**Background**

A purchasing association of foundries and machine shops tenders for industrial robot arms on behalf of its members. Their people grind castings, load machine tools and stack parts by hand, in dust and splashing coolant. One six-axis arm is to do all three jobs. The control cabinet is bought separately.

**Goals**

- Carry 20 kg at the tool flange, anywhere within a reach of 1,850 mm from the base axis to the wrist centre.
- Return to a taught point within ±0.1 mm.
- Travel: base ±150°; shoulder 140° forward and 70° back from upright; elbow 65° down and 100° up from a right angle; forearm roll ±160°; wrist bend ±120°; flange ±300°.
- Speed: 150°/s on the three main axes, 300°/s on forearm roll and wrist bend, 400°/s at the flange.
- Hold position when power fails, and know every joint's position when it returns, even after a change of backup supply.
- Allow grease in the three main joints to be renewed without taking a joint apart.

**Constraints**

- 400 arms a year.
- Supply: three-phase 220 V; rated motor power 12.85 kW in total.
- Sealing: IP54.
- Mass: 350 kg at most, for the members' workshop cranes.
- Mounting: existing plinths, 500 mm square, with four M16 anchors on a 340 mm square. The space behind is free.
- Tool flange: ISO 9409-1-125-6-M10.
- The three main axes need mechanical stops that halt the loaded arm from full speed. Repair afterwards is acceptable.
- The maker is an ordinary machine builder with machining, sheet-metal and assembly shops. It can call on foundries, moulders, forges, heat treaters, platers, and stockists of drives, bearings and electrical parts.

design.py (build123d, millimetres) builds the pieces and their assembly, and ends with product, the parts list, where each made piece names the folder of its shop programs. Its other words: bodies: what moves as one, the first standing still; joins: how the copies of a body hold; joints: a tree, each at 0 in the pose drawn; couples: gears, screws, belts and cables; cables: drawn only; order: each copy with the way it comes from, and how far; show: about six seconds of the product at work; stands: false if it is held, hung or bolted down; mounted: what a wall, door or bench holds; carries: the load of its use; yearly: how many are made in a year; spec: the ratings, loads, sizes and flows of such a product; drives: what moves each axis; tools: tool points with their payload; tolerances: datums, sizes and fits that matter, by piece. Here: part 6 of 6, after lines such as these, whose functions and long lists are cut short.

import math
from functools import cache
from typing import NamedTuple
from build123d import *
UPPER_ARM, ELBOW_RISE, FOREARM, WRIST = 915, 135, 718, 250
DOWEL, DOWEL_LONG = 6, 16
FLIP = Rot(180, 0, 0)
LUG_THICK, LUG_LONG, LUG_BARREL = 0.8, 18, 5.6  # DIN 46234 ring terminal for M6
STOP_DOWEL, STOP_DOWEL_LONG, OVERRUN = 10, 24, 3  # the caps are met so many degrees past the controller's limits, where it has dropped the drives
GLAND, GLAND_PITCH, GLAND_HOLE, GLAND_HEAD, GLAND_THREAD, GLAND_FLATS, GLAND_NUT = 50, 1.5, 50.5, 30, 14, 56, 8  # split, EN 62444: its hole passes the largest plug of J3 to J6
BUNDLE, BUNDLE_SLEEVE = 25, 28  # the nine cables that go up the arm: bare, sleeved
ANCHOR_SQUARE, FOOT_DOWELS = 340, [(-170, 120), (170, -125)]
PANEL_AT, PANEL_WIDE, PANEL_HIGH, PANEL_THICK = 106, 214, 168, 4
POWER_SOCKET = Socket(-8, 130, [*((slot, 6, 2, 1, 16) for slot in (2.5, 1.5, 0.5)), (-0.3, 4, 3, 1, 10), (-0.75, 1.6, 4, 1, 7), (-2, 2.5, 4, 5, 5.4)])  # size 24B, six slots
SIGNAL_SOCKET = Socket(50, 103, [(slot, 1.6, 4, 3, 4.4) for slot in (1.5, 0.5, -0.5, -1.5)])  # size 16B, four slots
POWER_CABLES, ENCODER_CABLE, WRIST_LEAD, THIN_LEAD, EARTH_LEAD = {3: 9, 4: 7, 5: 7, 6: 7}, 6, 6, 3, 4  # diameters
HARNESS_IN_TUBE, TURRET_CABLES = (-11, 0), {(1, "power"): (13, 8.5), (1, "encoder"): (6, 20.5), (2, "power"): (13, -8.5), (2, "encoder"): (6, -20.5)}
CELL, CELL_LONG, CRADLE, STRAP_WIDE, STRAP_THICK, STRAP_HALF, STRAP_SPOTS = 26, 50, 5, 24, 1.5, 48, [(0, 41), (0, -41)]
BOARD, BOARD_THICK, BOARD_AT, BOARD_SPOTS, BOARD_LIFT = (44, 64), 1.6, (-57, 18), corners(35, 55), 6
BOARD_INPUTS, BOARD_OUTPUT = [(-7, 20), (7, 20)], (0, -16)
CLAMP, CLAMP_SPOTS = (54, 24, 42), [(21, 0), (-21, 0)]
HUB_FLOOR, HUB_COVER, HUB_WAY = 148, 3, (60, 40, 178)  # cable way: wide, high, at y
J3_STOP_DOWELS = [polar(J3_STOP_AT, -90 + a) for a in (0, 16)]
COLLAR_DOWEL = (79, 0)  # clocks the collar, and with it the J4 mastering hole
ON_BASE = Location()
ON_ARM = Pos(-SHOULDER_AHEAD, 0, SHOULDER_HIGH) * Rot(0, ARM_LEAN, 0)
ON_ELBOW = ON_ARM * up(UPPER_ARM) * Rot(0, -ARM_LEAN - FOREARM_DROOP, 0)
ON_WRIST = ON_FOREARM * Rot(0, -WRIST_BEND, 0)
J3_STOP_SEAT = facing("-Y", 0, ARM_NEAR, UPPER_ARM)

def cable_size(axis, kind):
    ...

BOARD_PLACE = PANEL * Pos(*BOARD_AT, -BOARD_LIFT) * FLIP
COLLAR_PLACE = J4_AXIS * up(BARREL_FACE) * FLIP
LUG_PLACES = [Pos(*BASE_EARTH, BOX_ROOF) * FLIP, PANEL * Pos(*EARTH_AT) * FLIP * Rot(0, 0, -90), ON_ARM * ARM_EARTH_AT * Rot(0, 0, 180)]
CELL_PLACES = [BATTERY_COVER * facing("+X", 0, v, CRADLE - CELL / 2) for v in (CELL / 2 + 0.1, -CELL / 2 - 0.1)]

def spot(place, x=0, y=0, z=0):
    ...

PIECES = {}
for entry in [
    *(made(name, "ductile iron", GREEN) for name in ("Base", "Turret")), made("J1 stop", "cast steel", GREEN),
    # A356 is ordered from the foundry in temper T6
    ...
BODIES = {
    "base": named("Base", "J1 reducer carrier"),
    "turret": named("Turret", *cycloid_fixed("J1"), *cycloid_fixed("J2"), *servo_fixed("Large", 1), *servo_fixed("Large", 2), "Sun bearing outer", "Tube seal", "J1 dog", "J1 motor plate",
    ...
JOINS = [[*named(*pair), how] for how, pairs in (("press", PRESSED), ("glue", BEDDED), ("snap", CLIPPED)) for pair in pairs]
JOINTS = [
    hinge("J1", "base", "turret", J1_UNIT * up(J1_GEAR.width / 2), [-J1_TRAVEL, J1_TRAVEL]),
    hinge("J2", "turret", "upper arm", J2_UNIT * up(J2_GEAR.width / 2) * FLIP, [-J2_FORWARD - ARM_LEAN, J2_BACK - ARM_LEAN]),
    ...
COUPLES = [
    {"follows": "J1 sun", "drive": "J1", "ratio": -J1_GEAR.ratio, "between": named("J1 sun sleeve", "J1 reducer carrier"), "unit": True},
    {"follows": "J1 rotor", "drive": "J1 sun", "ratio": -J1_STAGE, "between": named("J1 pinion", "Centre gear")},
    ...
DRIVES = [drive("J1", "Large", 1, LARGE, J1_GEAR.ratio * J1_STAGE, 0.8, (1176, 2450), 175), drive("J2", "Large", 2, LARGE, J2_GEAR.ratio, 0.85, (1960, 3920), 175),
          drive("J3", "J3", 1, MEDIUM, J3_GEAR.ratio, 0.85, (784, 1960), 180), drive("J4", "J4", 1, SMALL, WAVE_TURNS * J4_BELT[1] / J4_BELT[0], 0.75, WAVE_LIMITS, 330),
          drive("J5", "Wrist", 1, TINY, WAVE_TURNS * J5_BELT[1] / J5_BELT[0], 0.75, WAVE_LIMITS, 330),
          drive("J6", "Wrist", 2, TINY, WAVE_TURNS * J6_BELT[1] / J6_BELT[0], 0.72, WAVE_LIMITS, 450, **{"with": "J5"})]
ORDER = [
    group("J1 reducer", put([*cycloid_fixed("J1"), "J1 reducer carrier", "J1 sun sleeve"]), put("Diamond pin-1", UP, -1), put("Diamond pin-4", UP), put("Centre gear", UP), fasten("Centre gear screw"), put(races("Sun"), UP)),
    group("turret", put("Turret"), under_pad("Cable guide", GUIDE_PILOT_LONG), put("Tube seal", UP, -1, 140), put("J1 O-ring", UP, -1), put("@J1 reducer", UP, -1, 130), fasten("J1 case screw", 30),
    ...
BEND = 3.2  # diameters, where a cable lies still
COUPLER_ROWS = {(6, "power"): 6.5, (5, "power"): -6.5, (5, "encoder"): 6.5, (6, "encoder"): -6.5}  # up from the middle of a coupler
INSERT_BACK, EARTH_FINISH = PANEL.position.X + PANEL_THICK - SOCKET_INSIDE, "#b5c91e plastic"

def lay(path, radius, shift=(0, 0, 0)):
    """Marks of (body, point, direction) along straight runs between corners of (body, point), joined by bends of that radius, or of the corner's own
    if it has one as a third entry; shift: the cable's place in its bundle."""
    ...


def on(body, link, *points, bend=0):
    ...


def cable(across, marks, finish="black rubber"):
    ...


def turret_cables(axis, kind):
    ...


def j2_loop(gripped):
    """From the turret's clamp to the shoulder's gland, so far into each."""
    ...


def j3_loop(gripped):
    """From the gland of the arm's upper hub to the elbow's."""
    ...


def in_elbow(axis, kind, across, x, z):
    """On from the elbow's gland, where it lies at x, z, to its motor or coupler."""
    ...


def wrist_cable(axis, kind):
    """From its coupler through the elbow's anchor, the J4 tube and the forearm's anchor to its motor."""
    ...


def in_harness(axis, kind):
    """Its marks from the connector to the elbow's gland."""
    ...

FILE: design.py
def arm_cable(axis, kind):
    marks, across = in_harness(axis, kind), cable_size(axis, kind)
    x, _, z = (ON_ELBOW.inverse() * Pos(marks[-1][1])).position
    return cable(across, marks + in_elbow(axis, kind, across, x, z))


def at_lug(k, beyond=0):
    return spot(LUG_PLACES[k], LUG_LONG + beyond, 0, LUG_BARREL / 2)


def arm_earth():
    """It leaves the harness in the shoulder's cup."""
    marks = in_harness(2, "earth")
    k = [body for body, *_ in marks].index("upper arm")
    _, entry, run = marks[k]
    path = [entry, entry + run * (GLAND_HEAD + GLAND_THREAD + 6), spot(ON_ARM, -BUNDLE - 5, HUB_WAY[2] + 25, 0), spot(LUG_PLACES[2], LUG_LONG + 16, 0, 30), at_lug(2, 16), at_lug(2)]
    return cable(EARTH_LEAD, marks[:k] + lay([("upper arm", point) for point in path], BEND * EARTH_LEAD), EARTH_FINISH)


def base_lead(across, finish, *points):
    return cable(across, lay(on("base", ON_BASE, *points), BEND * across), finish)


def pack_lead(cell, plug, apart):
    """With a loop long enough to lay the cover beside the base."""
    (x, y, z), end = spot(cell, z=-CELL_LONG / 2), spot(BOARD_PLACE, *plug, PLUG_TOP)
    out, loop, low, back = x - 11, 125 + apart, PANEL_AT - 46 + apart, end[0] - 16
    return base_lead(THIN_LEAD, "red plastic", (x, y, z), (out, y, z), (out, y + 22, z), (loop, y + 22, z), (loop, end[1], low), (back - 30, end[1], low), (back - 30, *end[1:]), end)


PLUG_TOP, LANE = BOARD_THICK + 7, INSERT_BACK - 16
BOARD_PLUG, BACKUP_PINS = spot(BOARD_PLACE, *BOARD_OUTPUT, PLUG_TOP - 1), (SIGNAL_SOCKET.at + 10, PANEL_AT + 35)
EARTH_TOP, EARTH_LOW = (POWER_SOCKET.at - 10, PANEL_AT + 34), (POWER_SOCKET.at - 13, PANEL_AT - 44)
CABLES = [*(lead for feed in TURRET_CABLES for lead in turret_cables(*feed)), *(arm_cable(axis, kind) for axis in range(3, 7) for kind in ("power", "encoder")),
          *(wrist_cable(*feed) for feed in COUPLER_ROWS),
          cable(BUNDLE_SLEEVE, lay(j2_loop(CLAMP[1]), 0)), cable(BUNDLE_SLEEVE, lay(j3_loop(GLAND_HEAD), 0)),
          *(pack_lead(*pack) for pack in zip(CELL_PLACES, BOARD_INPUTS, (0, 2 * THIN_LEAD))),
          base_lead(ENCODER_CABLE, "grey plastic", BOARD_PLUG, (LANE - 24, *BOARD_PLUG[1:]), (LANE - 24, *BACKUP_PINS), (INSERT_BACK, *BACKUP_PINS)),
          base_lead(EARTH_LEAD, EARTH_FINISH, (INSERT_BACK, *EARTH_TOP), (LANE, *EARTH_TOP), (LANE, EARTH_TOP[0], at_lug(0)[2]), (LANE, *at_lug(0)[1:]), at_lug(0)),
          base_lead(EARTH_LEAD, EARTH_FINISH, (INSERT_BACK, *EARTH_LOW), (LANE - 4, *EARTH_LOW), (LANE - 4, *at_lug(1, 14)[1:]), at_lug(1, 14), at_lug(1)),
          arm_earth()]

# The J3 stop's two dowels share its blow, so both are round, and their holes are placed closely in both pieces
DOWEL_POSITION = 0.02
TOLERANCES = {name: {"features": [{"at": spot(seat, *at, way_in * STOP_DOWEL / 2), "size": "H7", "position": DOWEL_POSITION} for at in J3_STOP_DOWELS]}
              for name, seat, way_in in (("Upper arm", J3_STOP_SEAT, -1), ("J3 stop", Location(), 1))}
# So are those of the collar's dowel, which goes in beside a pilot
TOLERANCES |= {name: {"features": [{"at": spot(face, *COLLAR_DOWEL, -DOWEL_LONG / 4), "position": DOWEL_POSITION}]}
               for name, face in (("Elbow housing", COLLAR_PLACE), ("Collar", FLIP))}

product = {
    "name": "Six-axis industrial robot arm, 1,850 mm reach, 20 kg",
    "yearly": 400,
    "pieces": PIECES,
    "bodies": BODIES,
    "joins": JOINS,
    "joints": JOINTS,
    "couples": COUPLES,
    "drives": DRIVES,
    "tools": [{"on": "Tool flange-1", "at": spot(ON_WRIST, -WRIST), "payload_kg": 20}],
    "carries": [{"on": ["Tool flange-1"], "newtons": 196}],
    "cables": CABLES,
    "order": ORDER,
    "tolerances": TOLERANCES,
    "show": [{"move": {"J1": 50, "J2": -45, "J3": 30, "J5": -25}, "seconds": 1.5},
             {"move": {"J1": 50, "J2": -75, "J3": 40, "J5": -5, "J6": 180}, "seconds": 1},
             {"move": {"J1": -45, "J2": -70, "J3": 45, "J4": 35, "J5": -15, "J6": -200}, "seconds": 2},
             {"move": {"J1": -45, "J2": -30, "J3": 60, "J4": -150, "J5": 95, "J6": -200}, "seconds": 1},
             {"move": {"J1": 0, "J2": 0, "J3": 0, "J4": 0, "J5": 0, "J6": 0}, "seconds": 1.5}],
    "stands": False,
    "mounted": ["Base-1"],
    "spec": {"grams": 270000, "volts": 220, "watts": 12850, "ip": 54, "mates": [["Tool flange-1", "PCD 125"], ["Base-1", f"holes {ANCHOR_SQUARE}"]]},
}
